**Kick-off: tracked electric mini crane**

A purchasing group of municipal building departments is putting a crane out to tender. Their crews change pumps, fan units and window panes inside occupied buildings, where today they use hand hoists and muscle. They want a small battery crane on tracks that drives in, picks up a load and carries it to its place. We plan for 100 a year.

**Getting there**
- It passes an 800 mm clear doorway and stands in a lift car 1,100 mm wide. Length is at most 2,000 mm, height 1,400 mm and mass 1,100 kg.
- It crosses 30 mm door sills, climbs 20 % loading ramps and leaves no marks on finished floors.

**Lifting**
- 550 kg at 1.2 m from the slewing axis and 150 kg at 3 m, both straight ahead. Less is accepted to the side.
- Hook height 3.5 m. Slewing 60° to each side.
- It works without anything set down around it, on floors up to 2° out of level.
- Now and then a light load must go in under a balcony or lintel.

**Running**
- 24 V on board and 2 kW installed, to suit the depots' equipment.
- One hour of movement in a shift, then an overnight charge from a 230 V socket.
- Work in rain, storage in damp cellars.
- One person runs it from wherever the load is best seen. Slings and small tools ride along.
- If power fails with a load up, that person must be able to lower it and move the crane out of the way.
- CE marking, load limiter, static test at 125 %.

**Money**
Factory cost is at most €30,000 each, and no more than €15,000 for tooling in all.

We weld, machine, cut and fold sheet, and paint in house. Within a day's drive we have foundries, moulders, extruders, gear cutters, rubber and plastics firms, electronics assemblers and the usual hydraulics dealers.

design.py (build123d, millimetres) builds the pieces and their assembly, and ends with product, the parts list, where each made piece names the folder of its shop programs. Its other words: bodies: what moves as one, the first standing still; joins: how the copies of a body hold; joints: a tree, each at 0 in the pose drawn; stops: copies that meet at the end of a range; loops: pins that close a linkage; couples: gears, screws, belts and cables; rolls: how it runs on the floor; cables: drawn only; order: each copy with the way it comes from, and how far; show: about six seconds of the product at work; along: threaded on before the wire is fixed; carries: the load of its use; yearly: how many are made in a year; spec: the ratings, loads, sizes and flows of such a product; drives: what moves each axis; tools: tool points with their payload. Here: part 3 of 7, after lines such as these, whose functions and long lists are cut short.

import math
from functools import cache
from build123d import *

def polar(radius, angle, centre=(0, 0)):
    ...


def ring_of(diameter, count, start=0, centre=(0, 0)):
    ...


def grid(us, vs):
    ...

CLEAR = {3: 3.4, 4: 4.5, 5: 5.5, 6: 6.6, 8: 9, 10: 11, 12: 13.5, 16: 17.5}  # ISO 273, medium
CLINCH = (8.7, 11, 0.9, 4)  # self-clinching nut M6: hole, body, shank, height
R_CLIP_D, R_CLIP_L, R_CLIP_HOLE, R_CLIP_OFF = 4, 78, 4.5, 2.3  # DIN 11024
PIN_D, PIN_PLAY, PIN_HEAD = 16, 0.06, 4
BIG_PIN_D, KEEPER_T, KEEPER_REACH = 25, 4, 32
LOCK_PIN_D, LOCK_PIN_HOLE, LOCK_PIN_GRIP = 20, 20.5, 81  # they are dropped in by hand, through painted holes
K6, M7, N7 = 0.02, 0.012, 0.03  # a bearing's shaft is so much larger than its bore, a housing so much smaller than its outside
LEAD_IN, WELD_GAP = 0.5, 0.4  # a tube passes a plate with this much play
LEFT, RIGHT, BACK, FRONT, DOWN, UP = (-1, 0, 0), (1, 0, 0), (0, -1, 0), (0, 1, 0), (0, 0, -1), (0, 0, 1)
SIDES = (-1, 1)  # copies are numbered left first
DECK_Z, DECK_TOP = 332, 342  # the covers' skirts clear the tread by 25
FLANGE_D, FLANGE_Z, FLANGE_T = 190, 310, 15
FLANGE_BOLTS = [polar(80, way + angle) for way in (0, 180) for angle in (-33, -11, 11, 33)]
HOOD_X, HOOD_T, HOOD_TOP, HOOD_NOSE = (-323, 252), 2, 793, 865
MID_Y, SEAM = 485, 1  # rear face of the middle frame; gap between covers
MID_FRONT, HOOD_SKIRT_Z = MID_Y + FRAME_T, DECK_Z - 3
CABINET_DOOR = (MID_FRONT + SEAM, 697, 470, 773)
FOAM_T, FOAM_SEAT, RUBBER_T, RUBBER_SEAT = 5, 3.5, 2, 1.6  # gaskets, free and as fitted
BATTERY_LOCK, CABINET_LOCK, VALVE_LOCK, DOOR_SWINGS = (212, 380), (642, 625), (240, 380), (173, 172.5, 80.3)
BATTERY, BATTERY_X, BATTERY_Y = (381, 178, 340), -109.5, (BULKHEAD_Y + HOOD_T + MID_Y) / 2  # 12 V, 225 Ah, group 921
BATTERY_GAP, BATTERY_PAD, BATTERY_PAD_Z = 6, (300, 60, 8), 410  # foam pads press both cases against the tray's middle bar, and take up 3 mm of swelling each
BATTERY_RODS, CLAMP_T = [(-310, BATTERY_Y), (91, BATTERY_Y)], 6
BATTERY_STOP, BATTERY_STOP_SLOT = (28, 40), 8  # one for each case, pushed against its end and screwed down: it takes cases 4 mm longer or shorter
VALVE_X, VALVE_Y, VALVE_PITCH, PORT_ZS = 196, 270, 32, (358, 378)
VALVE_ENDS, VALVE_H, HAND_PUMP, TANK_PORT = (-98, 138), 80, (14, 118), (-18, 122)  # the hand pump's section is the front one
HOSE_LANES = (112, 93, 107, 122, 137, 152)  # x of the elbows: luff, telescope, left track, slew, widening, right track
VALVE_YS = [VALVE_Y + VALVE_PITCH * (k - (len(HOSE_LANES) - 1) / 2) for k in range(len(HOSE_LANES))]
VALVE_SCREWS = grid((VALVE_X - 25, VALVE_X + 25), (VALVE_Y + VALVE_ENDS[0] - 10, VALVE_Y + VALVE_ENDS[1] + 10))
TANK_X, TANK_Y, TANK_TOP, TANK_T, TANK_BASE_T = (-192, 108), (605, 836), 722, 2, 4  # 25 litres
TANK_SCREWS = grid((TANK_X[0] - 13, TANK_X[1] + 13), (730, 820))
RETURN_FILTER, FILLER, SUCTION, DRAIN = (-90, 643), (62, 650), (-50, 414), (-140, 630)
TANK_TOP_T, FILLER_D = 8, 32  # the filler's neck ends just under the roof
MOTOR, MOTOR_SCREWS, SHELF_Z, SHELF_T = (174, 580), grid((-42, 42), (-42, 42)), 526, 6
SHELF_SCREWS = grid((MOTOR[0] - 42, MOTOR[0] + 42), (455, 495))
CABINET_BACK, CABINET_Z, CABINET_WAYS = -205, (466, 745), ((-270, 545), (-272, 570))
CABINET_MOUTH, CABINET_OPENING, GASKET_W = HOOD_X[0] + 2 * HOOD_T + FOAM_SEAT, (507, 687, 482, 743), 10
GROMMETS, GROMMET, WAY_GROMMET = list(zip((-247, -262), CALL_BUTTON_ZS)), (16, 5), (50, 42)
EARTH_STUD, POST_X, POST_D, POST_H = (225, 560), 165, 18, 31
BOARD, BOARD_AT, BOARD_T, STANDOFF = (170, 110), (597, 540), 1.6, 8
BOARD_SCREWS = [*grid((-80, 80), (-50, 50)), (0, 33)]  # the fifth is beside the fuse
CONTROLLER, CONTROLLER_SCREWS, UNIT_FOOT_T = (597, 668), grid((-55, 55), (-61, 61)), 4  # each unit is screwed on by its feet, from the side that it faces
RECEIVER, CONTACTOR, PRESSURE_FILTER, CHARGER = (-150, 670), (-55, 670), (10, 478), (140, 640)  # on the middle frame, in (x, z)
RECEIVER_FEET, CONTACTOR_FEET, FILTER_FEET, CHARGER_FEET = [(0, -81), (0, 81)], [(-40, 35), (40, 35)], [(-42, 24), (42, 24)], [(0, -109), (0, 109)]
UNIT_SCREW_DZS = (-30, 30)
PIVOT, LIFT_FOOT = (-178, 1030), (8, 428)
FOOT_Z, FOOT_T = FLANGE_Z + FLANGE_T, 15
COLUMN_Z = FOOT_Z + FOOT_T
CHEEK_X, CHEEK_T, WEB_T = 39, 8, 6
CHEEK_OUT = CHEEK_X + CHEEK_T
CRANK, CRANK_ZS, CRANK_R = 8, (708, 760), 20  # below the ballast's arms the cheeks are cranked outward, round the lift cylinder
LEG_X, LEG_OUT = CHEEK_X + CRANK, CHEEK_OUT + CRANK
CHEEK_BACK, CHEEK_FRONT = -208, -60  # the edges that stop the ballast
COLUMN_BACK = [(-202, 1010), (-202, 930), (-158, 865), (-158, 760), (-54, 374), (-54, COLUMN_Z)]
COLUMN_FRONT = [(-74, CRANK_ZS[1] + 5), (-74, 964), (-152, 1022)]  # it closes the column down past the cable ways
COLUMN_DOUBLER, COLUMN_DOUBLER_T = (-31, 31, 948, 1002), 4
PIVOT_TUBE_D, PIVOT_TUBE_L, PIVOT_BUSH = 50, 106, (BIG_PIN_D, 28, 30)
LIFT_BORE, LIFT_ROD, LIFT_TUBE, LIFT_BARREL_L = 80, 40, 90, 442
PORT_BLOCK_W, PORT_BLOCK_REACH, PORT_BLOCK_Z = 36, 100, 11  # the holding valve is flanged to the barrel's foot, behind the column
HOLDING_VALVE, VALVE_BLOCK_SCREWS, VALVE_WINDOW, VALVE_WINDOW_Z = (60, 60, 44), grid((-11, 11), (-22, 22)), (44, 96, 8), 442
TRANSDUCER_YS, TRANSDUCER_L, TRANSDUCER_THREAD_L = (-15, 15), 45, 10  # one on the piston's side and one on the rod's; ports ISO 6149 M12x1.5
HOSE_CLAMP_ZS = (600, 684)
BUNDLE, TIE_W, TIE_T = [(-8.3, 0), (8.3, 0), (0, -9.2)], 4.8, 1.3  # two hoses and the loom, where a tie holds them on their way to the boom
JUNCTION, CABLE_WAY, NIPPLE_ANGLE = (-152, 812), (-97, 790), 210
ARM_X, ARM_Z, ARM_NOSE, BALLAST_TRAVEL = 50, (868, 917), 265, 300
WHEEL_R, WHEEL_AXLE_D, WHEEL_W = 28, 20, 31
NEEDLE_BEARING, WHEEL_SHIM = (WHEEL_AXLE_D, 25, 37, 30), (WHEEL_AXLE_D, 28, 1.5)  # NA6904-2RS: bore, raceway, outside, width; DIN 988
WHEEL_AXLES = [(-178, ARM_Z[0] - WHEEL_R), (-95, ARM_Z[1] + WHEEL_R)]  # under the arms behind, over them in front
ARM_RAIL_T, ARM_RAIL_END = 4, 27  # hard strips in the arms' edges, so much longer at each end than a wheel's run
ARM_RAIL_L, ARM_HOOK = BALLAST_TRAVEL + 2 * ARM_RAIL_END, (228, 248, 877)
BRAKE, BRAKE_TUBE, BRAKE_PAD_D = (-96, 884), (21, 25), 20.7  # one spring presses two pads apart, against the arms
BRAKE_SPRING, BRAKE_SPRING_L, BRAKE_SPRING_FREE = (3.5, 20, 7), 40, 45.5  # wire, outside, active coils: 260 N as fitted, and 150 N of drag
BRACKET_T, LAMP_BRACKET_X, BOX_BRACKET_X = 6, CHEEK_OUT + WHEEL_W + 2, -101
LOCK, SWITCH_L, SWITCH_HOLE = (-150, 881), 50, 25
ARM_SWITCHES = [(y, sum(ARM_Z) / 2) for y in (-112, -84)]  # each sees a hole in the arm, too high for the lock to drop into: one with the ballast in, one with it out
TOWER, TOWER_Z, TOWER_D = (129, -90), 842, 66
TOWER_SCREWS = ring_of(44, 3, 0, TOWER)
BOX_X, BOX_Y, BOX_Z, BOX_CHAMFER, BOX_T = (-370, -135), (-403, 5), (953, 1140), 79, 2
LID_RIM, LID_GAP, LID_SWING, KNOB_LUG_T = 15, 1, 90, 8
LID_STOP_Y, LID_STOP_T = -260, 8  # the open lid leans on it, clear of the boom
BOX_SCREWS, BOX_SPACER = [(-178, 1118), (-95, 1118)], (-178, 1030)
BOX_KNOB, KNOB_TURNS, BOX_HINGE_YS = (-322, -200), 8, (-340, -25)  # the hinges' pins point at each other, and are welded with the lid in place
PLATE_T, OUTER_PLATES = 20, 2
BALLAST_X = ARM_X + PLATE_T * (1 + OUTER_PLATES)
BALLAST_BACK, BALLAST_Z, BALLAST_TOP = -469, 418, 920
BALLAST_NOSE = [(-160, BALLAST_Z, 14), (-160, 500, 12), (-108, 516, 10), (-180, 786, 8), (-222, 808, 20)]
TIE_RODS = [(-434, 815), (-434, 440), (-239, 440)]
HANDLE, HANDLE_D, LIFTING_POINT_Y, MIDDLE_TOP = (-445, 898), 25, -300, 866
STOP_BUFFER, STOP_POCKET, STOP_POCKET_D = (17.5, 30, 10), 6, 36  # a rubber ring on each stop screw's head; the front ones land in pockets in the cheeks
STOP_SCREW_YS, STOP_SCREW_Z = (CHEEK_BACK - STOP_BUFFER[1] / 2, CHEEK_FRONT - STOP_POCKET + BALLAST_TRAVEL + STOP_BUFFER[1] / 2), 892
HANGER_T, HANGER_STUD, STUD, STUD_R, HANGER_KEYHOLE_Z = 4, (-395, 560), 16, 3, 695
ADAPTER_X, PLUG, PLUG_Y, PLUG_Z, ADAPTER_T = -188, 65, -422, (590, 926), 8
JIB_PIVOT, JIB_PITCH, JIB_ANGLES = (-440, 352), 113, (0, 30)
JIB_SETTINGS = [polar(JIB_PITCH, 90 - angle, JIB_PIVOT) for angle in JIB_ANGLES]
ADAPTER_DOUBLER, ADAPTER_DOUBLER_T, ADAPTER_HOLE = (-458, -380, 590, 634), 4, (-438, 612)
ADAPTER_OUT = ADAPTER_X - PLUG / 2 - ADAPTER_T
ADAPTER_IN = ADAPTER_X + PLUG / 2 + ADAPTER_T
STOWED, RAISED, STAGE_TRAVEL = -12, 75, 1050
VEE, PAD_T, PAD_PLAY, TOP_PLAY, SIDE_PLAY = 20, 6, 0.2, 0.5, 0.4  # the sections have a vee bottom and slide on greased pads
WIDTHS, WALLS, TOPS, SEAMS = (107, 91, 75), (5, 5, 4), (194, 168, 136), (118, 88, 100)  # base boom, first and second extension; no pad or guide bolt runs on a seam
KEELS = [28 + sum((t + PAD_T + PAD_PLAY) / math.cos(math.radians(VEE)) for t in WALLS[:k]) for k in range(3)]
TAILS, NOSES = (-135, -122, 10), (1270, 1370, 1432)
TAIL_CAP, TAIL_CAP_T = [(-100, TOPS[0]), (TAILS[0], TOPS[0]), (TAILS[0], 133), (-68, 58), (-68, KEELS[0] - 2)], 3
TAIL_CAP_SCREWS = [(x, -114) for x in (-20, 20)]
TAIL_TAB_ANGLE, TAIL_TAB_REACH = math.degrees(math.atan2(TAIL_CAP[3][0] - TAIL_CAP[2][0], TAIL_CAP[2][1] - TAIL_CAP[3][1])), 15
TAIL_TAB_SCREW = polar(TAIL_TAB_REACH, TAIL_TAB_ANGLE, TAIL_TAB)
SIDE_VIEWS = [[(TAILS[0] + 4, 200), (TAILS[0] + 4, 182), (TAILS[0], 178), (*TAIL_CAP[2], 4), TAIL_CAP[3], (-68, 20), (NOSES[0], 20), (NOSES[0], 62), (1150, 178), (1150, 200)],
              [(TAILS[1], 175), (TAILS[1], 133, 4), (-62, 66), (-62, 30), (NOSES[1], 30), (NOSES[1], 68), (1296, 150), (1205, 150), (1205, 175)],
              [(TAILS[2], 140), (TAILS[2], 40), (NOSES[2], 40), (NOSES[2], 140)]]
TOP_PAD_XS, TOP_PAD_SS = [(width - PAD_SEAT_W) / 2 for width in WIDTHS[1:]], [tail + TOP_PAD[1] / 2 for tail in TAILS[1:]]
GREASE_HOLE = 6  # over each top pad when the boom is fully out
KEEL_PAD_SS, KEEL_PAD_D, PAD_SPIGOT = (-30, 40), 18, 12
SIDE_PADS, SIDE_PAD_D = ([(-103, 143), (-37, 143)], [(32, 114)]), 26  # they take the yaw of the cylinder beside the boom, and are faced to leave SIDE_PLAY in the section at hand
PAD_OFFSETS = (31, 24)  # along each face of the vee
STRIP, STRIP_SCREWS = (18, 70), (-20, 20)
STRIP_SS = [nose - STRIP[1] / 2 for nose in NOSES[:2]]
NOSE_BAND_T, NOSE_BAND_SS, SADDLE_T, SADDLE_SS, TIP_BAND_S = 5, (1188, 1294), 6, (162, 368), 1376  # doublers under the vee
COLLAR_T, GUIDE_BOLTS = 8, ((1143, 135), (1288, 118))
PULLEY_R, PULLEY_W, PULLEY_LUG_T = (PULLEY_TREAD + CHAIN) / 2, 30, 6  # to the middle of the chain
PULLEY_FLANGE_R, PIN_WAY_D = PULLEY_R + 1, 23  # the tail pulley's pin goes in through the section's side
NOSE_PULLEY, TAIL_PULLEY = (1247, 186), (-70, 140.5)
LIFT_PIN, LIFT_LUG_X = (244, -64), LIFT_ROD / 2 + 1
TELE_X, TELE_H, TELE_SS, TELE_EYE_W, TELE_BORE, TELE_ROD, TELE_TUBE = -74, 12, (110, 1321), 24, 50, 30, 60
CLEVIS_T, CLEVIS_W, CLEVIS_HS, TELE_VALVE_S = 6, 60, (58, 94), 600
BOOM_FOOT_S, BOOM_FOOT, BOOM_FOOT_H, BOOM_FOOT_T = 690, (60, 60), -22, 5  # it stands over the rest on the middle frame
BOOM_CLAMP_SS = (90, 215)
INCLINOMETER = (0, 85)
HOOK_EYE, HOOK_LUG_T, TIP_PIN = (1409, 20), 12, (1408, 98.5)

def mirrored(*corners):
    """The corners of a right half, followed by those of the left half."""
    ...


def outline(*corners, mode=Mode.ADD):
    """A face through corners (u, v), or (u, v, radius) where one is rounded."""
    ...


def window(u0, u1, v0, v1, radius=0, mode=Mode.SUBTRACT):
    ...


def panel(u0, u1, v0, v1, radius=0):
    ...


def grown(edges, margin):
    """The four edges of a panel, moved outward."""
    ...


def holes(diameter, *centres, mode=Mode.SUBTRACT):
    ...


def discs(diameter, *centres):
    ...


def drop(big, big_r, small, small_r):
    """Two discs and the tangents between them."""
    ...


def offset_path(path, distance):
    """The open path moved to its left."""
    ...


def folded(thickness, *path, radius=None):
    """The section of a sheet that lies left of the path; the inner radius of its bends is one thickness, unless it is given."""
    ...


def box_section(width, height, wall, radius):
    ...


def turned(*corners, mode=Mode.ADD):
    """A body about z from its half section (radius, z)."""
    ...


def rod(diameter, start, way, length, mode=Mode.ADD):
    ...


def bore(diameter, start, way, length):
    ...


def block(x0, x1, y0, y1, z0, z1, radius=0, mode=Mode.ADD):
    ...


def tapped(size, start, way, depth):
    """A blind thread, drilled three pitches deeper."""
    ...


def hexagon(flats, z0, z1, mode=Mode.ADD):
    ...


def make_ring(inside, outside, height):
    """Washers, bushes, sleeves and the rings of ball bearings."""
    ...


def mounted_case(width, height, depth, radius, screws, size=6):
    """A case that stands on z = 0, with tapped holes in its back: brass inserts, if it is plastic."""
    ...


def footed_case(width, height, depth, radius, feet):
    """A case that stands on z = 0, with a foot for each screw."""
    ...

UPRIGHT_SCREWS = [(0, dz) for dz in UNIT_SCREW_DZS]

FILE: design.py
# ---- Power unit and controls
@cache
def make_battery():
    length, width, height = BATTERY
    with BuildPart() as battery:
        block(-length / 2, length / 2, -width / 2, width / 2, 0, height, 8)
        for k in range(6):
            rod(30, (52 * (k - 2.5), 0, height), UP, 16)
        for s in SIDES:
            rod(POST_D, (s * POST_X, 0, height), UP, POST_H)
    return battery.part


def make_battery_fuse():
    with BuildPart() as fuse:
        block(-15, 45, -14, 14, 0, 18, 6)
        bore(POST_D, (0, 0, 0), UP, 18)
    return fuse.part


def make_battery_tray():
    """A rail for the cases' ends, and a bar that keeps them apart."""
    (x, y), left, right = BATTERY_RODS[0], *[BATTERY_X + s * BATTERY[0] / 2 for s in SIDES]
    half = [(x - 9, 125, 3), (left, 125, 3), (left, BATTERY_GAP / 2, 3), (right, BATTERY_GAP / 2)]
    with BuildPart() as tray:
        with BuildSketch():
            outline(*[(u, y - v, *r) for u, v, *r in half], *[(u, y + v, *r) for u, v, *r in reversed(half)])
            holes(CLEAR[8], (x, y))
        extrude(amount=CLAMP_T)
    return tray.part


@cache
def make_battery_stop():
    with BuildPart() as stop:
        with BuildSketch():
            RectangleRounded(*BATTERY_STOP, 3)
            SlotCenterToCenter(BATTERY_STOP_SLOT, CLEAR[8], mode=Mode.SUBTRACT)
        extrude(amount=CLAMP_T)
    return stop.part


@cache
def make_battery_pad():
    with BuildPart() as pad:
        with BuildSketch():
            Rectangle(*BATTERY_PAD[:2])
        extrude(amount=BATTERY_PAD[2])
    return pad.part


def make_battery_clamp():
    (x0, y), (x1, _) = BATTERY_RODS
    with BuildPart() as bar:
        with BuildSketch():
            outline((x0 - 10, y - 11, 3), (x0, y - 11), (x0 + 14, y - 24, 5), (x1 + 12, y - 24, 5), (x1 + 12, y + 24, 5), (x0 + 14, y + 24, 5), (x0, y + 11), (x0 - 10, y + 11, 3))
            holes(CLEAR[8], *BATTERY_RODS)
        extrude(amount=CLAMP_T)
    return bar.part


def make_valve_bank():
    """Each coil has a knob that shifts its spool by hand; with the hand pump, that moves any axis of a dead machine, and frees the track brakes."""
    with BuildPart() as bank:
        block(-36, 36, VALVE_ENDS[0] - 20, VALVE_ENDS[1] + 20, 0, 10, 4)
        block(-33, 33, *VALVE_ENDS, 10, VALVE_H, 2)
        rod(32, (*HAND_PUMP, VALVE_H), UP, 85)
        block(HAND_PUMP[0] - 11, HAND_PUMP[0] + 11, HAND_PUMP[1] - 40, HAND_PUMP[1] + 16, VALVE_H + 85, VALVE_H + 109, 3)
        rod(16, (*HAND_PUMP, VALVE_H + 97), BACK, 220)  # the pump's lever
        with Locations((0, 0, VALVE_H + 26)):
            with GridLocations(36, VALVE_PITCH, 2, len(VALVE_YS)):
                Cylinder(15, 52)
                with Locations((0, 0, 33)):
                    Box(18, 18, 14)
                with Locations((0, 0, 44)):
                    Cylinder(6, 8)
        for (x, y), z in grid(zip(HOSE_LANES, VALVE_YS), PORT_ZS):
            rod(14, (0, y - VALVE_Y, z - DECK_TOP), LEFT, VALVE_X - x)
            block(x - VALVE_X - 8, x - VALVE_X + 8, y - VALVE_Y - 8, y - VALVE_Y + 8, z - DECK_TOP - 8, z - DECK_TOP + 8, 2)
        for x, y in VALVE_SCREWS:
            bore(CLEAR[8], (x - VALVE_X, y - VALVE_Y, 0), UP, 10)
    return bank.part


def make_tank_base():
    with BuildPart() as base:
        with BuildSketch():
            panel(TANK_X[0] - 24, TANK_X[1] + 24, TANK_Y[0] - 6, TANK_Y[1] + 4, 12)
            holes(CLEAR[8], *TANK_SCREWS)
            holes(26 + WELD_GAP, DRAIN)
        extrude(amount=TANK_BASE_T)
    return base.part


TANK_Z = DECK_TOP + TANK_BASE_T


def make_tank_shell():
    (x0, x1), (y0, y1) = TANK_X, TANK_Y
    with BuildPart() as shell:
        with BuildSketch(Plane.XY.offset(TANK_Z)):
            folded(TANK_T, (x1, y0 + TANK_T), (x1, y1), (x0, y1), (x0, y0 + TANK_T))
        extrude(amount=TANK_TOP - TANK_Z)
    return shell.part


def make_tank_back():
    with BuildPart() as plate:
        with BuildSketch():
            panel(*TANK_X, TANK_Z, TANK_TOP)
            holes(26 + WELD_GAP, SUCTION)
        extrude(amount=TANK_T)
    return plate.part


RETURN_SCREWS = [(RETURN_FILTER[0] + dx, RETURN_FILTER[1]) for dx in (-45, 45)]


def make_tank_top():
    with BuildPart() as plate:
        with BuildSketch():
            outline((TANK_X[0], TANK_Y[0]), (TANK_X[1], TANK_Y[0]), (TANK_X[1], TANK_Y[1], 2 * TANK_T), (TANK_X[0], TANK_Y[1], 2 * TANK_T))
            holes(62, RETURN_FILTER)
            holes(22, FILLER)
            holes(6, *RETURN_SCREWS)
        extrude(amount=TANK_TOP_T)
    return plate.part


def make_suction_boss():
    with BuildPart() as boss:
        turned((10, -TANK_T), (13, -TANK_T), (13, 0), (17.5, 0), (17.5, 11), (16.5, 12), (10, 12))
    return boss.part


FILLER_NECK_L = HOOD_TOP - SEAM - TANK_TOP - TANK_TOP_T


def make_filler_neck():
    return make_ring(20, FILLER_D, FILLER_NECK_L)


def make_drain_plug():
    with BuildPart() as plug:  # DIN 908
        turned((0, -12), (10, -12), (10, 0), (12.5, 0), (12.5, 4), (0, 4))
        hexagon(10, -3, 4, Mode.SUBTRACT)
    return plug.part


def make_suction_elbow():
    with BuildPart() as elbow:
        rod(20, (0, 0, 0), UP, 12)
        block(-12, 12, -12, 12, 12, 37, 3)
        rod(18, (0, 0, 25), RIGHT, 30)
        bore(13, (0, 0, 0), UP, 31)
        bore(13, (0, 0, 25), RIGHT, 30)
    return elbow.part


def make_return_filter():
    with BuildPart() as unit_:
        block(-56, 56, -36, 36, 0, 8, 30)
        turned((0, -140), (30, -140, 6), (30, 0), (34, 0), (34, 42, 6), (0, 42))
        rod(22, (0, 0, 24), BACK, 48)
        for x in (-45, 45):
            bore(CLEAR[6], (x, 0, 0), UP, 8)
    return unit_.part


def make_filler_cap():
    with BuildPart() as cap:
        turned((0, -130), (1.5, -130), (1.5, -10), (10, -10), (10, 0), (16, 0), (16, 6), (24, 8), (24, 30, 6), (0, 30))
    return cap.part


def make_motor_shelf():
    x, y = MOTOR
    with BuildPart() as shelf:
        with BuildSketch(Plane.YZ.offset(x)):
            folded(SHELF_T, (y + 60, SHELF_Z), (MID_FRONT, SHELF_Z), (MID_FRONT, SHELF_Z - 88))
        extrude(amount=60, both=True)
        bore(50.5, (x, y, SHELF_Z), DOWN, SHELF_T)
        for dx, dy in MOTOR_SCREWS:
            bore(CLEAR[8], (x + dx, y + dy, SHELF_Z), DOWN, SHELF_T)
        for x, z in SHELF_SCREWS:
            bore(6, (x, MID_FRONT, z), FRONT, SHELF_T)
    return shelf.part


def make_pump_motor():
    with BuildPart() as motor:
        block(-53, 53, -53, 53, 0, 16, 8)
        turned((0, -24), (7, -24), (7, 0), (57, 0), (57, 175), (59, 175), (59, 225, 10), (0, 225))
        for x in (-25, 25):
            rod(10, (x, 0, 225), UP, 16)
        for x, y in MOTOR_SCREWS:
            bore(8, (x, y, 0), UP, 16)
    return motor.part


def make_tandem_pump():
    with BuildPart() as pump:
        block(-52, 52, -52, 52, -12, 0, 8)
        rod(50, (0, 0, 0), UP, SHELF_T - 1)
        for top in (-12, -76):
            block(-32, 32, -40, 40, top - 58, top, 18)
        rod(26, (0, 0, SUCTION[1] - SHELF_Z + SHELF_T), LEFT, 46)
        rod(20, (0, -24, PRESSURE_FILTER[1] - SHELF_Z + SHELF_T), LEFT, 46)
        block(-28, 28, -36, 36, -76, -70, 16)
        bore(14.1, (0, 0, SHELF_T), DOWN, 26)
        for x, y in MOTOR_SCREWS:
            bore(CLEAR[8], (x, y, 0), DOWN, 12)
    return pump.part


def make_pressure_filter():
    with BuildPart() as unit_:
        footed_case(66, 80, 70, 6, FILTER_FEET)
        rod(56, (0, -40, 38), BACK, 100)
    return unit_.part


def make_contactor():
    with BuildPart() as contactor:
        footed_case(62, 110, 14, 4, CONTACTOR_FEET)
        block(-28, 28, -50, 10, 14, 66, 6)
        block(-26, 26, 20, 48, 14, 38, 3)
        for x in (-15, 15):
            rod(18, (x, -20, 66), UP, 16)  # the terminals' boots
    return contactor.part


def make_radio_receiver():
    with BuildPart() as receiver:
        footed_case(84, 140, 48, 10, RECEIVER_FEET)
        block(-44, 44, -72, 72, 48, 60, 12)
    return receiver.part


def make_charger():
    with BuildPart() as charger:
        footed_case(100, 200, 56, 6, CHARGER_FEET)
        with Locations(*[(14 * (k - 3), 0, 62) for k in range(7)]):
            Box(3, 180, 12)
    return charger.part


def make_tilt_sensor():
    with BuildPart() as sensor:
        block(-22, 22, -38, 38, 0, 5, 8)
        block(-22, 22, -22, 22, 5, 26, 5)
        for y in (-30, 30):
            bore(CLEAR[5], (0, y, 0), UP, 5)
    return sensor.part

def make_cabinet():
    x, (z0, z1), (y, z) = CABINET_MOUTH, CABINET_Z, BOARD_AT
    with BuildPart() as cabinet:
        with BuildSketch(Plane.XZ.offset(-MID_FRONT)):
            folded(HOOD_T, (x, z0), (CABINET_BACK, z0), (CABINET_BACK, z1), (x, z1))
        extrude(amount=MID_FRONT - CABINET_DOOR[1] + HOOD_T)
        for dy, dz in BOARD_SCREWS:
            bore(4.2, (CABINET_BACK, y + dy, z + dz), LEFT, HOOD_T)
        for dy, dz in CONTROLLER_SCREWS:
            bore(CLINCH[0], (CABINET_BACK, CONTROLLER[0] + dy, CONTROLLER[1] + dz), LEFT, HOOD_T)
        for (x, y), z in zip(CABINET_WAYS, (z0, z1 - HOOD_T)):
            bore(WAY_GROMMET[0], (x, y, z), UP, HOOD_T)
    return cabinet.part


def make_cabinet_end():
    x, (z0, z1) = CABINET_MOUTH, CABINET_Z
    with BuildPart() as plate:
        with BuildSketch():
            outline((x, z0), (CABINET_BACK, z0, 2 * HOOD_T), (CABINET_BACK, z1, 2 * HOOD_T), (x, z1))
            holes(GROMMET[0], *GROMMETS)
        extrude(amount=HOOD_T)
    return plate.part


def make_cabinet_frame():
    """Welded all round to the cabinet's mouth; the lock draws the door onto its gasket by the tongue."""
    (y0, y1, z0, z1), (y, z) = CABINET_OPENING, CABINET_LOCK
    with BuildPart() as frame:
        with BuildSketch():
            panel(MID_FRONT, CABINET_DOOR[1], CABINET_Z[0], z1 + GASKET_W + 2)
            outline((y0, z0, 5), (y1, z0, 5), (y1, z - 8, 2), (y + 32, z - 8, 3), (y + 32, z + 8, 3), (y1, z + 8, 2), (y1, z1, 5), (y0, z1, 5), mode=Mode.SUBTRACT)
        extrude(amount=HOOD_T)
    return frame.part


def make_door_gasket():
    with BuildPart() as gasket:
        with BuildSketch():
            panel(*grown(CABINET_OPENING, GASKET_W), 8)
            window(*CABINET_OPENING, 5)
        extrude(amount=FOAM_T)
    return gasket.part


def make_valve_driver_board():
    with BuildPart() as board:
        with BuildSketch():
            Rectangle(*BOARD)
            holes(3.2, *BOARD_SCREWS)
        extrude(amount=BOARD_T)
    return board.part


def make_controller():
    with BuildPart() as controller:
        footed_case(150, 104, 34, 8, CONTROLLER_SCREWS)
        for x in (-35, 35):
            block(x - 24, x + 24, -44, -22, 34, 46, 4)
    return controller.part


# ---- Column
def make_column_foot():
    with BuildPart() as foot:
        with BuildSketch():
            Circle(FLANGE_D / 2)
            holes(CLEAR[12], *FLANGE_BOLTS)
            holes(20, (0, 0))
        extrude(amount=FOOT_T)
    return foot.part


FOOT_KEEPER = polar(KEEPER_REACH, -90, LIFT_FOOT)
HOSE_CLAMPS = [(-62 - 0.27 * (z - 374) + 42, z) for z in HOSE_CLAMP_ZS]


def make_column_cheek(s):
    """Its leg is cranked toward side s."""
    y, z = PIVOT
    with BuildPart() as cheek:
        with BuildSketch(Plane.YZ):
            folded(CHEEK_T, (FOOT_Z, s * CRANK), (CRANK_ZS[0], s * CRANK), (CRANK_ZS[1], 0), (z + PIVOT_TUBE_D, 0), radius=CRANK_R)
        extrude(amount=250, both=True)
        with BuildSketch():
            outline((-76, COLUMN_Z), (72, COLUMN_Z), (62, 372, 40), (52, 532, 80), (CHEEK_FRONT, 800, 40), (CHEEK_FRONT, 972, 30), (y + 10, z + 44, 35), (y - 38, z + 22, 35), (-214, 985, 20),
                    (CHEEK_BACK, 930, 20), (CHEEK_BACK, 822, 26), (-174, 792, 20), (-62, 374, 40))
            holes(PIVOT_TUBE_D + 0.4, PIVOT)
            holes(WHEEL_AXLE_D + 0.3, *WHEEL_AXLES)
            holes(BIG_PIN_D + 1, LIFT_FOOT)
            holes(CLEAR[10], FOOT_KEEPER)  # room for the tip of the keeper's bolt
            holes(6, *HOSE_CLAMPS)
            holes(38, CABLE_WAY)
            holes(BRAKE_TUBE[1] + WELD_GAP, BRAKE)
            holes(STOP_POCKET_D, (CHEEK_FRONT - STOP_POCKET + STOP_POCKET_D / 2, STOP_SCREW_Z))
        extrude(amount=CRANK + CHEEK_T + 1, both=True, mode=Mode.INTERSECT)
    return cheek.part


@cache
def make_foot_boss():
    y, z = LIFT_FOOT
    with BuildPart() as boss:
        with BuildSketch():
            panel(y - 27, y + 27, z - 57, z + 28, 26)
            holes(BIG_PIN_D, LIFT_FOOT)
            holes(8, FOOT_KEEPER)
        extrude(amount=CHEEK_T)
    return boss.part


def on_column_back(z):
    """On the sloping back; y is up the slope."""
    (y0, z0), (y1, z1) = COLUMN_BACK[4], COLUMN_BACK[3]
    return Plane((0, y0 + (y1 - y0) * (z - z0) / (z1 - z0), z), x_dir=RIGHT, z_dir=(0, z0 - z1, y1 - y0)).location


def make_column_back():
    with BuildPart() as web:
        with BuildSketch(Plane.YZ):
            folded(WEB_T, *COLUMN_BACK)
        extrude(amount=LEG_X, both=True)
        with BuildSketch(Plane.XZ):  # it narrows with the cheeks, and leaves a gap for the weld along their crank
            outline(*mirrored((LEG_X, FOOT_Z), (LEG_X, CRANK_ZS[0] - 4), (CHEEK_X, CRANK_ZS[1] - 4), (CHEEK_X, PIVOT[1])))
        extrude(amount=-CHEEK_BACK, mode=Mode.INTERSECT)
        with BuildSketch(Plane(on_column_back(VALVE_WINDOW_Z))):
            RectangleRounded(*VALVE_WINDOW)
        extrude(amount=-WEB_T, mode=Mode.SUBTRACT)
        for dz in UNIT_SCREW_DZS:
            bore(CLEAR[6], (0, JUNCTION[0], JUNCTION[1] + dz), BACK, WEB_T)
    return web.part


def make_column_front():
    with BuildPart() as web:
        with BuildSketch(Plane.YZ):
            folded(WEB_T, *COLUMN_FRONT)
        extrude(amount=CHEEK_X, both=True)
    return web.part


def make_column_doubler():
    with BuildPart() as plate:
        with BuildSketch():
            panel(*COLUMN_DOUBLER, 6)
        extrude(amount=COLUMN_DOUBLER_T)
    return plate.part


def make_brake_tube():
    return make_ring(*BRAKE_TUBE, 2 * CHEEK_OUT)


@cache
def make_brake_pad():
    """The arm's nose pushes it in by its chamfer."""
    r, length = BRAKE_PAD_D / 2, ARM_X - BRAKE_SPRING_L / 2
    with BuildPart() as pad:
        turned((0, 0), (r - LEAD_IN, 0), (r, LEAD_IN), (r, length - 3), (r - 2.5, length), (0, length))
    return pad.part


def make_brake_spring():
    wire_d, outside, coils = BRAKE_SPRING
    return make_ring(outside - 2 * wire_d, outside, BRAKE_SPRING_L)


def make_pivot_tube():
    r, seat, end = PIVOT_TUBE_D / 2, PIVOT_BUSH[1] / 2, PIVOT_TUBE_L / 2
    half = [(seat, end - LEAD_IN), (seat + LEAD_IN, end), (r - 1, end), (r, end - 1)]
    with BuildPart() as tube:
        turned(*half, *[(r, -z) for r, z in reversed(half)])
        bore(6, (0, 0, 0), RIGHT, r)
    return tube.part


def make_holding_valve():
    """Its ports, with their O-rings, are in the face z = 0."""
    width, length, height = HOLDING_VALVE
    with BuildPart() as valve:
        block(-width / 2, width / 2, -length / 2, length / 2, 0, height, 2)
        for s in SIDES:
            rod(18, (s * 14, 0, height), UP, 16)
        for y in TRANSDUCER_YS:
            bore(12, (-width / 2, y, height / 2), RIGHT, TRANSDUCER_THREAD_L + 2)
        for x, y in VALVE_BLOCK_SCREWS:
            bore(CLEAR[6], (x, y, 0), UP, height)
    return valve.part


@cache
def make_pressure_transducer():
    with BuildPart() as sensor:
        hexagon(19, 0, 10)
        turned((0, -TRANSDUCER_THREAD_L), (6, -TRANSDUCER_THREAD_L), (6, 0), (9, 0), (9, TRANSDUCER_L - 10), (6, TRANSDUCER_L - 10), (6, TRANSDUCER_L), (0, TRANSDUCER_L))
    return sensor.part


def make_junction_box():
    with BuildPart() as box:
        mounted_case(56, 80, 32, 6, UPRIGHT_SCREWS)
    return box.part


@cache
def make_hose_clamp():
    with BuildPart() as clamp:  # DIN 3015-3, for hoses along y
        block(-28, 28, -15, 15, 0, 29, 2)
        for x in (-15, 15):
            bore(16.5, (x, -15, 14), FRONT, 30)
        bore(CLEAR[6], (0, 0, 0), UP, 29)
    return clamp.part


@cache
def make_cable_tie():
    """Pulled tight, half a millimetre into the hoses' wrapping."""
    inside = mirrored((0, -13.2, 3.5), (37.5, 7.5, 7.5))
    with BuildPart() as tie:
        with BuildSketch():
            outline(*inside)
            offset(amount=TIE_T)
            panel(-23, -16, -3, 3, 1)
            outline(*inside, mode=Mode.SUBTRACT)
        extrude(amount=TIE_W / 2, both=True)
    return tie.part


def make_lift_barrel():
    """Along z from its foot pin, which lies along x. Its port block is drilled through to the piston, and a steel pipe leads to the rod's side."""
    half, pipe = HOLDING_VALVE[1] / 2, (-29, -40)
    with BuildPart() as barrel:
        rod(LIFT_TUBE, (0, 0, 18), UP, LIFT_BARREL_L - 18)
        rod(46, (0.5 - LEG_X, 0, 0), RIGHT, 2 * LEG_X - 1)
        block(-PORT_BLOCK_W / 2, PORT_BLOCK_W / 2, -PORT_BLOCK_REACH, -10, PORT_BLOCK_Z - half, PORT_BLOCK_Z + half)
        rod(10, (*pipe, 20), UP, LIFT_BARREL_L - 60)
        rod(16, (*pipe, LIFT_BARREL_L - 52), UP, 20)
        for x, z in VALVE_BLOCK_SCREWS:
            bore(6, (x, -PORT_BLOCK_REACH, PORT_BLOCK_Z + z), FRONT, 14)
        bore(BIG_PIN_D + 0.05, (-LEG_X, 0, 0), RIGHT, 2 * LEG_X)
        bore(LIFT_ROD + 0.1, (0, 0, 36), UP, LIFT_BARREL_L)
    return barrel.part


def make_lift_rod():
    with BuildPart() as piston:
        rod(LIFT_ROD, (0, 0, 36), UP, LIFT_CLOSED - 36 - 29)
        rod(32, (0, 0, LIFT_CLOSED - 30), UP, 14)
        rod(48, (1 - LIFT_LUG_X, 0, LIFT_CLOSED), RIGHT, 2 * LIFT_LUG_X - 2)
        bore(BIG_PIN_D + 0.05, (-LIFT_LUG_X, 0, LIFT_CLOSED), RIGHT, 2 * LIFT_LUG_X)
    return piston.part


@cache
def make_wheel_axle():
    length, r = LAMP_BRACKET_X - BOX_BRACKET_X - 1, WHEEL_AXLE_D / 2
    with BuildPart() as axle:
        rod(2 * r, (0, 0, 0), UP, length)
        tapped(12, (0, 0, 0), UP, 22)
        tapped(12, (0, 0, length), DOWN, 22)
    return axle.part


@cache
def make_ballast_wheel():
    r, flange = (NEEDLE_BEARING[2] - N7) / 2, ARM_X + PLATE_T + 1 - CHEEK_OUT - 1
    with BuildPart() as wheel:
        turned((r + LEAD_IN, 0), (WHEEL_R - 1, 0), (WHEEL_R, 1), (WHEEL_R, flange), (WHEEL_R + 6, flange + 1), (WHEEL_R + 6, WHEEL_W), (r + LEAD_IN, WHEEL_W), (r, WHEEL_W - LEAD_IN), (r, LEAD_IN))
    return wheel.part


@cache
def make_bracket_spacer():
    return make_ring(WHEEL_AXLE_D + 0.25, 40, -BOX_BRACKET_X - LAMP_BRACKET_X)


def make_lamp_bracket():
    (y0, z0), (y1, z1), (x, y) = *WHEEL_AXLES, TOWER
    with BuildPart() as bracket:
        with BuildSketch(Plane.XZ.offset(-y)):
            folded(BRACKET_T, (LAMP_BRACKET_X, TOWER_Z + 30), (LAMP_BRACKET_X, TOWER_Z - BRACKET_T), (x + 36, TOWER_Z - BRACKET_T))
        extrude(amount=32, both=True)
        with BuildSketch(Plane.YZ.offset(LAMP_BRACKET_X)):
            drop((y0, z0), 27, (y1, z1), 22)
            outline((y - 32, TOWER_Z + 30), (y + 32, TOWER_Z + 30), (y1 + 21, z1 + 6), (y - 32, z1 - 30))
            holes(CLEAR[12], *WHEEL_AXLES)
        extrude(amount=BRACKET_T)
        for p in TOWER_SCREWS:
            bore(CLEAR[5], (*p, TOWER_Z), DOWN, BRACKET_T)
        bore(14, (x, y, TOWER_Z), DOWN, BRACKET_T)
    return bracket.part


def make_tower_base():
    r = TOWER_D / 2
    with BuildPart() as base:
        turned((0, 0), (r + 2, 0), (r + 2, 6), (r - 10, 12), (r - 1, 16), (r - 1, 52), (r + 1, 52), (r + 1, 63), (0, 63))
        for x, y in ring_of(44, 3):
            bore(5, (x, y, 0), UP, 12)
    return base.part


def make_tower_light():
    with BuildPart() as light:
        rod(TOWER_D - 3, (0, 0, 63), UP, 48)
    return light.part


def make_tower_sounder():
    r = TOWER_D / 2
    with BuildPart() as sounder:
        turned((0, 111), (r + 1, 111), (r + 1, 121), (r, 121), (r, 168), (r + 1.5, 168), (r + 1.5, 178), (r - 1, 178), (r - 2, 230, 20), (0, 230))
        with PolarLocations(r - 6, 18):
            with Locations((0, 0, 225)):
                Box(14, 2, 14, mode=Mode.SUBTRACT)
    return sounder.part


def make_box_bracket():
    x, (y0, z0), (y1, z1) = BOX_BRACKET_X - BRACKET_T, *WHEEL_AXLES
    with BuildPart() as bracket:
        with BuildSketch(Plane.XZ):
            folded(BRACKET_T, (BOX_X[1], 1136), (BOX_X[1], 1098), (x, 1066), (x, z0 - 30))
        extrude(amount=-y0 + 30)
        with BuildSketch(Plane.YZ):
            outline((y0 - 26, z0 - 26, 24), (y0 + 30, z0 - 26, 20), (y1 + 28, 862, 12), (y1 + 28, 1136, 10), (y0 - 26, 1136, 10))
            holes(CLEAR[12], *WHEEL_AXLES)
            holes(CLEAR[8], *BOX_SCREWS, BOX_SPACER)
            holes(16.25, LOCK)
            holes(12.2, *ARM_SWITCHES)
        extrude(amount=BOX_X[1], mode=Mode.INTERSECT)
    return bracket.part


LOCK_REACH = -BOX_BRACKET_X - ARM_X - PLATE_T


def make_lock_body():
    """Index plunger; its shoulder bears at z = 0."""
    with BuildPart() as body:
        hexagon(19, 0, 10)
        rod(16, (0, 0, 0), DOWN, BRACKET_T + LOCK_REACH - 3)
        bore(10.05, (0, 0, 10), DOWN, 60)
    return body.part


def make_lock_plunger():
    tip = -BRACKET_T - LOCK_REACH - 10
    with BuildPart() as plunger:
        turned((0, tip), (4, tip), (5, tip + 1), (5, 10), (9, 10), (9, 20), (15, 24), (15, 32, 3), (0, 32))
    return plunger.part


@cache
def make_proximity_switch():
    """Along z from its sensing face."""
    with BuildPart() as switch:
        rod(12, (0, 0, 0), UP, SWITCH_L)
    return switch.part


# ---- Storage box
def box_path(grow=0):
    (x0, x1), (y0, y1), c = BOX_X, BOX_Y, BOX_CHAMFER
    return offset_path([(x1 - BOX_T, y1), (x0 + c, y1), (x0, y1 - c), (x0, y0 + c), (x0 + c, y0), (x1 - BOX_T, y0)], -grow)


def box_plan(inner_edge):
    path = box_path()
    outline((inner_edge, path[0][1]), *[(*p, 2 * BOX_T) for p in path[1:-1]], (inner_edge, path[-1][1]))


LID_Z0 = BOX_Z[1] + LID_GAP


def make_box_wall():
    with BuildPart() as wall:
        with BuildSketch(Plane.XY.offset(BOX_Z[0] + BOX_T)):
            folded(BOX_T, *box_path())
        extrude(amount=BOX_Z[1] - BOX_Z[0] - BOX_T)
    return wall.part


def make_box_back():
    with BuildPart() as plate:
        with BuildSketch():
            panel(*BOX_Y, BOX_Z[0] + BOX_T, BOX_Z[1])
            holes(CLEAR[8], *BOX_SCREWS, BOX_SPACER)
        extrude(amount=BOX_T)
    return plate.part


def make_box_floor():
    with BuildPart() as plate:
        with BuildSketch():
            box_plan(BOX_X[1])
            holes(6, (BOX_X[1] - 30, BOX_Y[1] - 30))
        extrude(amount=BOX_T)
    return plate.part


def make_box_lid():
    with BuildPart() as plate:
        with BuildSketch():
            box_plan(BOX_X[1] - BOX_T)
            holes(CLEAR[8], BOX_KNOB)
        extrude(amount=BOX_T)
    return plate.part


def make_lid_rim():
    with BuildPart() as rim:
        with BuildSketch(Plane.XY.offset(LID_Z0)):
            folded(BOX_T, *box_path())
        extrude(amount=LID_RIM - BOX_T)
    return rim.part


def make_lid_back():
    with BuildPart() as strip:
        with BuildSketch():
            panel(*BOX_Y, LID_Z0, LID_Z0 + LID_RIM)
        extrude(amount=BOX_T)
    return strip.part


def make_knob_lug():
    x, y = BOX_KNOB
    with BuildPart() as lug:
        with BuildSketch():
            outline((BOX_X[0] + BOX_T, y - 20), (x + 16, y - 20, 12), (x + 16, y + 20, 12), (BOX_X[0] + BOX_T, y + 20))
            holes(8, BOX_KNOB)
        extrude(amount=KNOB_LUG_T)
    return lug.part


def make_knob_sleeve():
    return make_ring(CLEAR[8], 18, LID_GAP + LID_RIM - BOX_T)


def make_star_knob():
    with BuildPart() as knob:
        turned((0, -25), (4, -25), (4, 0), (9, 0), (9, 6), (24, 9), (19, 22, 3), (0, 22))
        with PolarLocations(27, 6):
            Cylinder(8, 50, mode=Mode.SUBTRACT)
    return knob.part


@cache
def make_lid_hinge_half(s, hand):
    """About z, like the door hinges; s = 1 has the pin, which points to z for hand = 1."""
    with BuildPart() as half:
        rod(10, (0, 0, 0), (0, 0, -s * hand), 20)
        block(2, 5, *sorted((0, 14 * s)), *sorted((0, -20 * s * hand)))
        rod(6 if s > 0 else 6.1, (0, 0, 0), (0, 0, hand), 15, Mode.ADD if s > 0 else Mode.SUBTRACT)
    return half.part


def make_lid_stop():
    x, z = BOX_X[1], BOX_Z[1] + LID_GAP / 2 + 5
    with BuildPart() as stop:
        with BuildSketch():
            outline((x, z - 40), (x + 20, z - 18, 6), (x + 20, z, 1), (x + 11, z, 1), (x + 11, z - 9, 3), (x, z - 9))
        extrude(amount=LID_STOP_T)
    return stop.part


def make_box_buffer():
    length = BOX_BRACKET_X - BRACKET_T - BOX_X[1]
    with BuildPart() as buffer:
        rod(40, (0, 0, 0), UP, length)
        bore(8, (0, 0, 0), UP, 11)
        bore(8, (0, 0, length), DOWN, 11)
    return buffer.part


# ---- Ballast
def ballast_plate(*top):
    outline((BALLAST_BACK, BALLAST_Z, 10), *top)
    holes(CLEAR[12], *TIE_RODS)


@cache
def make_middle_plate(thickness=PLATE_T):
    with BuildPart() as plate:
        with BuildSketch():
            ballast_plate(*BALLAST_NOSE, (-234, MIDDLE_TOP, 12), (-395, MIDDLE_TOP, 12), (-415, 838, 12), (BALLAST_BACK, 834, 8))
        extrude(amount=thickness)
    return plate.part


def make_centre_plate():
    with BuildPart() as plate:
        add(make_middle_plate())
        tapped(12, (LIFTING_POINT_Y, MIDDLE_TOP, PLATE_T / 2), BACK, 24)
    return plate.part


@cache
def make_arm_plate():
    low, high = ARM_Z
    with BuildPart() as plate:
        with BuildSketch():
            ballast_plate(*BALLAST_NOSE, (-222, low, 14), (ARM_NOSE, low, 8), (ARM_NOSE, high, 8), (-400, high), (-408, BALLAST_TOP + 4, 4), (BALLAST_BACK + 12, BALLAST_TOP + 4, 6), (BALLAST_BACK, BALLAST_TOP - 12, 8))
            for (y, _), z in zip(WHEEL_AXLES, ARM_Z):
                window(y - ARM_RAIL_END, y - ARM_RAIL_END + ARM_RAIL_L, z - ARM_RAIL_T, z + ARM_RAIL_T)
            window(*ARM_HOOK[:2], low - 10, ARM_HOOK[2], 6)
            holes(16.25, HANDLE)
            holes(12, *[(y, STOP_SCREW_Z) for y in STOP_SCREW_YS])
            holes(11, LOCK, (LOCK[0] + BALLAST_TRAVEL, LOCK[1]))
            holes(SWITCH_HOLE, *[(y + travel, z) for (y, z), travel in zip(ARM_SWITCHES, (0, BALLAST_TRAVEL))])
        extrude(amount=PLATE_T)
    return plate.part


@cache
def make_arm_rail():
    """Its running face is left bare, and greased."""
    with BuildPart() as rail:
        block(-PLATE_T / 2, PLATE_T / 2, -ARM_RAIL_END, ARM_RAIL_L - ARM_RAIL_END, 0, ARM_RAIL_T)
    return rail.part


@cache
def make_stop_buffer():
    with BuildPart() as ring:
        with BuildSketch():
            Circle(STOP_BUFFER[1] / 2)
            holes(STOP_BUFFER[0], (0, 0))
        extrude(amount=STOP_BUFFER[2])
    return ring.part


@cache
def make_outer_plate():
    with BuildPart() as plate:
        with BuildSketch():
            ballast_plate((-192, BALLAST_Z, 14), (-142, 626, 20), (-196, 796, 8), (-226, 808, 20), (-232, 866, 20), (-300, 886, 14), (-314, BALLAST_TOP, 8), (BALLAST_BACK + 12, BALLAST_TOP, 6), (BALLAST_BACK, BALLAST_TOP - 14, 8))
        extrude(amount=PLATE_T)
    return plate.part


def make_ballast_handle():
    half = [(0, ARM_X + 15), (7, ARM_X + 15), (8, ARM_X + 14), (8, ARM_X), (HANDLE_D / 2, ARM_X)]
    with BuildPart() as handle:
        turned(*[(r, -z) for r, z in half], *reversed(half))
    return handle.part


def make_lifting_point():
    with BuildPart() as point:
        turned((0, -20), (6, -20), (6, 0), (18, 0), (18, 8), (10, 14), (10, 34), (23, 38), (23, 48, 6), (0, 50))
    return point.part


def make_hanger():
    x, y = -BALLAST_X, BALLAST_BACK + 11
    with BuildPart() as hanger:
        with BuildSketch(Plane.XY.offset(BALLAST_Z + 4)):
            folded(HANGER_T, (x, y), (x, y + 118), (x - 24, y + 118))
        extrude(amount=844 - BALLAST_Z - 4)
        for y, z in TIE_RODS[:2]:
            bore(CLEAR[12], (x, y, z), LEFT, HANGER_T)
        with BuildSketch(Plane.YZ.offset(x)):
            discs(24, (HANGER_STUD[0], HANGER_KEYHOLE_Z))
            panel(HANGER_STUD[0] - 4, HANGER_STUD[0] + 4, HANGER_KEYHOLE_Z, HANGER_KEYHOLE_Z + 50, 3)
        extrude(amount=-HANGER_T, mode=Mode.SUBTRACT)
    return hanger.part


HANGER_X = -BALLAST_X - HANGER_T


def make_hanger_stud():
    length = HANGER_X - ADAPTER_OUT + 12
    with BuildPart() as stud:
        block(-STUD / 2, STUD / 2, -STUD / 2, STUD / 2, 0, length, STUD_R)
        bore(R_CLIP_HOLE, (-STUD / 2, 0, HANGER_X - ADAPTER_OUT + R_CLIP_OFF), RIGHT, STUD)
    return stud.part


def make_hanger_collar():
    with BuildPart() as collar:
        with BuildSketch():
            box_section(35, 35, 4, 7)
        extrude(amount=HANGER_X - ADAPTER_IN - 0.3)
    return collar.part


def make_adapter_plug():
    with BuildPart() as tube:
        with BuildSketch():
            box_section(PLUG, PLUG, 4, 10)
        extrude(amount=PLUG_Z[1] - PLUG_Z[0])
        bore(LOCK_PIN_HOLE, (-PLUG / 2, 0, 90), RIGHT, PLUG)
    return tube.part


@cache
def make_adapter_cheek():
    with BuildPart() as cheek:
        with BuildSketch():
            outline((-458, 644, 6), (-494, 596, 8), (-494, 556, 8), (-548, 520, 14), (-462, 316, 26), (-420, 322, 20), (-352, 400, 30), (-366, 470, 30), (-312, 530, 25), (-300, 664, 18), (-352, 664, 18), (-366, 622, 10), (-390, 644, 6))
            holes(LOCK_PIN_HOLE, JIB_PIVOT, *JIB_SETTINGS, (-330, 636), ADAPTER_HOLE)
            with Locations(HANGER_STUD):
                Rectangle(STUD + 0.6, STUD + 0.6, mode=Mode.SUBTRACT)
        extrude(amount=ADAPTER_T)
    return cheek.part


@cache
def make_adapter_doubler():
    with BuildPart() as plate:
        with BuildSketch():
            panel(*ADAPTER_DOUBLER, 6)
            holes(LOCK_PIN_HOLE, ADAPTER_HOLE)
        extrude(amount=ADAPTER_DOUBLER_T)
    return plate.part


def make_adapter_back():
    (y0, z0), (y1, z1) = fork = [(-541, 518), (-506, 432)]
    with BuildPart() as back:
        with BuildSketch(Plane.YZ):
            folded(6, (PLUG_Y - PLUG / 2 - 6, 634), (-490, 594), (-490, 553), *fork)
        extrude(amount=PLUG / 2, both=True)
        with BuildSketch(Plane((0, y1, z1), x_dir=RIGHT, z_dir=(0, z1 - z0, y0 - y1))):
            outline((-20, 0), (20, 0), (13, 82, 11), (-13, 82, 11))
        extrude(amount=-6, mode=Mode.SUBTRACT)
    return back.part


# ---- Boom
def from_boom(s, h, angle=STOWED):
    """(y, z) of a point of the boom."""
    return polar(math.hypot(s, h), angle + math.degrees(math.atan2(h, s)), PIVOT)


LIFT_HEAD = from_boom(*LIFT_PIN)
LIFT_CLOSED = math.dist(LIFT_FOOT, LIFT_HEAD)
LIFT_STROKE = math.dist(LIFT_FOOT, from_boom(*LIFT_PIN, RAISED)) - LIFT_CLOSED
KEEPER_ANGLES = (110, 135, -45)
PIVOT_KEEPER, HEAD_KEEPER, PULLEY_KEEPER = (polar(KEEPER_REACH, angle, pin) for angle, pin in zip(KEEPER_ANGLES, ((0, 0), LIFT_PIN, NOSE_PULLEY)))
EAR_X = WIDTHS[0] / 2 + COLLAR_T


def keel_height(k, x, doubler=0):
    return KEELS[k] + abs(x) * math.tan(math.radians(VEE)) - doubler / math.cos(math.radians(VEE))


def on_keel(k, side_, offset, s):
    """On the outside of section k's vee; z points out of it."""
    return Pos(0, s, KEELS[k]) * Rot(0, 180 - side_ * VEE, 0) * Pos(-side_ * offset, 0, 0)


def strip_offset(k):
    return PAD_OFFSETS[k] + (WALLS[k] + PAD_T) * math.tan(math.radians(VEE))


def boom_half(k, *path):
    """One folded half of section k, with the holes in its sides."""
    with BuildSketch(Plane.XZ) as section:
        folded(WALLS[k], *path)
    extrude(section.sketch, NOSES[2], both=True)
    with BuildSketch(Plane.YZ) as view:
        outline(*SIDE_VIEWS[k])
        holes(*((CLEAR[16], GUIDE_BOLTS[k]) if k < 2 else (LOCK_PIN_HOLE, TIP_PIN)))
        if k:
            holes(PAD_SPIGOT, *SIDE_PADS[k - 1])
    extrude(view.sketch, WIDTHS[0], both=True, mode=Mode.INTERSECT)


def boom_top(k):
    x = WIDTHS[k] / 2
    boom_half(k, (x, SEAMS[k]), (x, TOPS[k]), (-x, TOPS[k]), (-x, SEAMS[k]))
    if k < 2:
        for s in SIDES:
            bore(GREASE_HOLE, (s * (TOP_PAD_XS[k] - 5), TOP_PAD_SS[k] + STAGE_TRAVEL, TOPS[k]), DOWN, WALLS[k])


def strip_screw_holes(k):
    with Locations(*[on_keel(k, s, strip_offset(k), STRIP_SS[k] + ds) for s in SIDES for ds in STRIP_SCREWS]):
        Cylinder(CLEAR[4] / 2, 2 * max(WALLS[k], NOSE_BAND_T), mode=Mode.SUBTRACT)


def boom_keel(k):
    x = WIDTHS[k] / 2
    boom_half(k, (-x, SEAMS[k]), (-x, keel_height(k, x)), (0, KEELS[k]), (x, keel_height(k, x)), (x, SEAMS[k]))
    if k:
        with Locations(*[on_keel(k, s, PAD_OFFSETS[k - 1], KEEL_PAD_SS[k - 1]) for s in SIDES]):
            Cylinder(PAD_SPIGOT / 2, 2 * WALLS[k], mode=Mode.SUBTRACT)
    if k < 2:
        strip_screw_holes(k)


def keel_band(k, thickness, s0, s1):
    x = WIDTHS[k] / 2 - thickness * math.sin(math.radians(VEE))
    with BuildSketch(Plane.XZ.offset(-s1)) as section:
        folded(thickness, (x, keel_height(k, x)), (0, KEELS[k]), (-x, keel_height(k, x)))
    extrude(section.sketch, s1 - s0)


def make_nose_band(k):
    with BuildPart() as band:
        keel_band(k, NOSE_BAND_T, NOSE_BAND_SS[k], NOSES[k])
        strip_screw_holes(k)
    return band.part


def make_lift_saddle():
    with BuildPart() as band:
        keel_band(0, SADDLE_T, *SADDLE_SS)
    return band.part


def make_tip_band():
    with BuildPart() as band:
        keel_band(2, SADDLE_T, TIP_BAND_S, NOSES[2])
    return band.part


def make_base_boom_top():
    with BuildPart() as half:
        boom_top(0)
        for s in BOOM_CLAMP_SS:
            bore(5, (0, s, TOPS[0]), DOWN, WALLS[0])
        for x, s in TAIL_CAP_SCREWS:
            bore(5, (x, s, TOPS[0]), DOWN, WALLS[0])
    return half.part


def make_base_boom_keel():
    with BuildPart() as half:
        boom_keel(0)
        bore(5, (-WIDTHS[0] / 2, *TAIL_TAB_SCREW), RIGHT, WIDTHS[0])
    return half.part


def make_first_extension_top():
    with BuildPart() as half:
        boom_top(1)
        block(-PULLEY_W / 2 - 1, PULLEY_W / 2 + 1, *[TAIL_PULLEY[0] + s * (PULLEY_FLANGE_R + 1) for s in SIDES], TOPS[1] - WALLS[1], TOPS[1], 1, Mode.SUBTRACT)
        bore(PIN_WAY_D, (-WIDTHS[1] / 2, *TAIL_PULLEY), RIGHT, WIDTHS[1])
    return half.part


def make_first_extension_keel():
    with BuildPart() as half:
        boom_keel(1)
    return half.part


def make_second_extension_top():
    with BuildPart() as half:
        boom_top(2)
    return half.part


def make_second_extension_keel():
    with BuildPart() as half:
        boom_keel(2)
    return half.part

def make_tail_cap():
    x, s, top = WIDTHS[0] / 2, TAIL_CAP[-1][0], TOPS[0]
    with BuildPart() as cap:
        with BuildSketch(Plane.YZ):
            folded(TAIL_CAP_T, *reversed(TAIL_CAP))
        extrude(amount=x, both=True)
        with BuildSketch(Plane.XZ.offset(-s)):
            outline((-x, keel_height(0, x)), (0, KEELS[0]), (x, keel_height(0, x)), (x, 0), (-x, 0))
        extrude(amount=TAIL_CAP_T, mode=Mode.SUBTRACT)
        with BuildSketch(Plane.XZ):
            outline(*mirrored((x, 0), (x, top - 14), (x - 10, top - 5), (x - 10, top + TAIL_CAP_T)))
        extrude(amount=TAIL_CAP_T - TAILS[0], mode=Mode.INTERSECT)
        for p in TAIL_CAP_SCREWS:
            bore(CLEAR[5], (*p, top), UP, TAIL_CAP_T)
    return cap.part


@cache
def make_tail_tab():
    with BuildPart() as tab:
        with BuildSketch():
            outline((-TAIL_CAP_T, -11), (TAIL_TAB_REACH + 10, -11, 10), (TAIL_TAB_REACH + 10, 11, 10), (-TAIL_CAP_T, 11))
            holes(CLEAR[5], (TAIL_TAB_REACH, 0))
        extrude(amount=TAIL_CAP_T)
    return tab.part


def make_boom_foot():
    (width, length), top = BOOM_FOOT, keel_height(0, BOOM_FOOT[0] / 2 - BOOM_FOOT_T)
    with BuildPart() as foot:
        with BuildSketch(Plane.XZ.offset(-BOOM_FOOT_S)):
            folded(BOOM_FOOT_T, (-width / 2, top), (-width / 2, BOOM_FOOT_H), (width / 2, BOOM_FOOT_H), (width / 2, top))
        extrude(amount=length / 2, both=True)
        with BuildSketch(Plane.YZ):
            panel(BOOM_FOOT_S - 16, BOOM_FOOT_S + 16, BOOM_FOOT_H + 26, top - 12, 6)
        extrude(amount=width, both=True, mode=Mode.SUBTRACT)
    return foot.part


def pivot_ear(*front):
    outline((-46, 113, 16), (-46, 8, 20), (-22, -40, 30), (26, -40, 30), *front)
    holes(BIG_PIN_D, (0, 0))


def make_right_pivot_ear():
    with BuildPart() as ear:
        with BuildSketch():
            pivot_ear((58, 6, 20), (56, 113, 16))
            holes(8, PIVOT_KEEPER)
        extrude(amount=COLLAR_T)
    return ear.part


def make_left_pivot_ear():
    with BuildPart() as ear:
        with BuildSketch():
            pivot_ear((58, -8, 20), (TELE_SS[0] + 20, -8, 19), (TELE_SS[0] + CLEVIS_W / 2, CLEVIS_HS[0]), (TELE_SS[0] + CLEVIS_W / 2, 113, 16))
            holes(PIN_D + 0.3, (TELE_SS[0], TELE_H))
            holes(5, *[(INCLINOMETER[0] + ds, INCLINOMETER[1]) for ds in (-22, 22)])
        extrude(amount=COLLAR_T)
    return ear.part


def make_inclinometer():
    with BuildPart() as sensor:
        block(-29, 29, -14, 14, 0, 6, 6)
        block(-15, 15, -14, 14, 6, 20, 3)
        for x in (-22, 22):
            bore(CLEAR[5], (x, 0, 0), UP, 6)
    return sensor.part


@cache
def make_clevis_cheek(thickness):
    """For the telescope cylinder; its pin hole is at s = 0."""
    with BuildPart() as lug:
        with BuildSketch():
            outline(*mirrored((19, TELE_H - 20, 18), (CLEVIS_W / 2, CLEVIS_HS[0]), (CLEVIS_W / 2, CLEVIS_HS[1], 5)))
            holes(PIN_D + 0.3, (0, TELE_H))
        extrude(amount=thickness)
    return lug.part


@cache
def make_clevis_block():
    with BuildPart() as spacer:
        with BuildSketch():
            panel(-CLEVIS_W / 2, CLEVIS_W / 2, *CLEVIS_HS, 5)
        extrude(amount=TELE_EYE_W + 1)
    return spacer.part
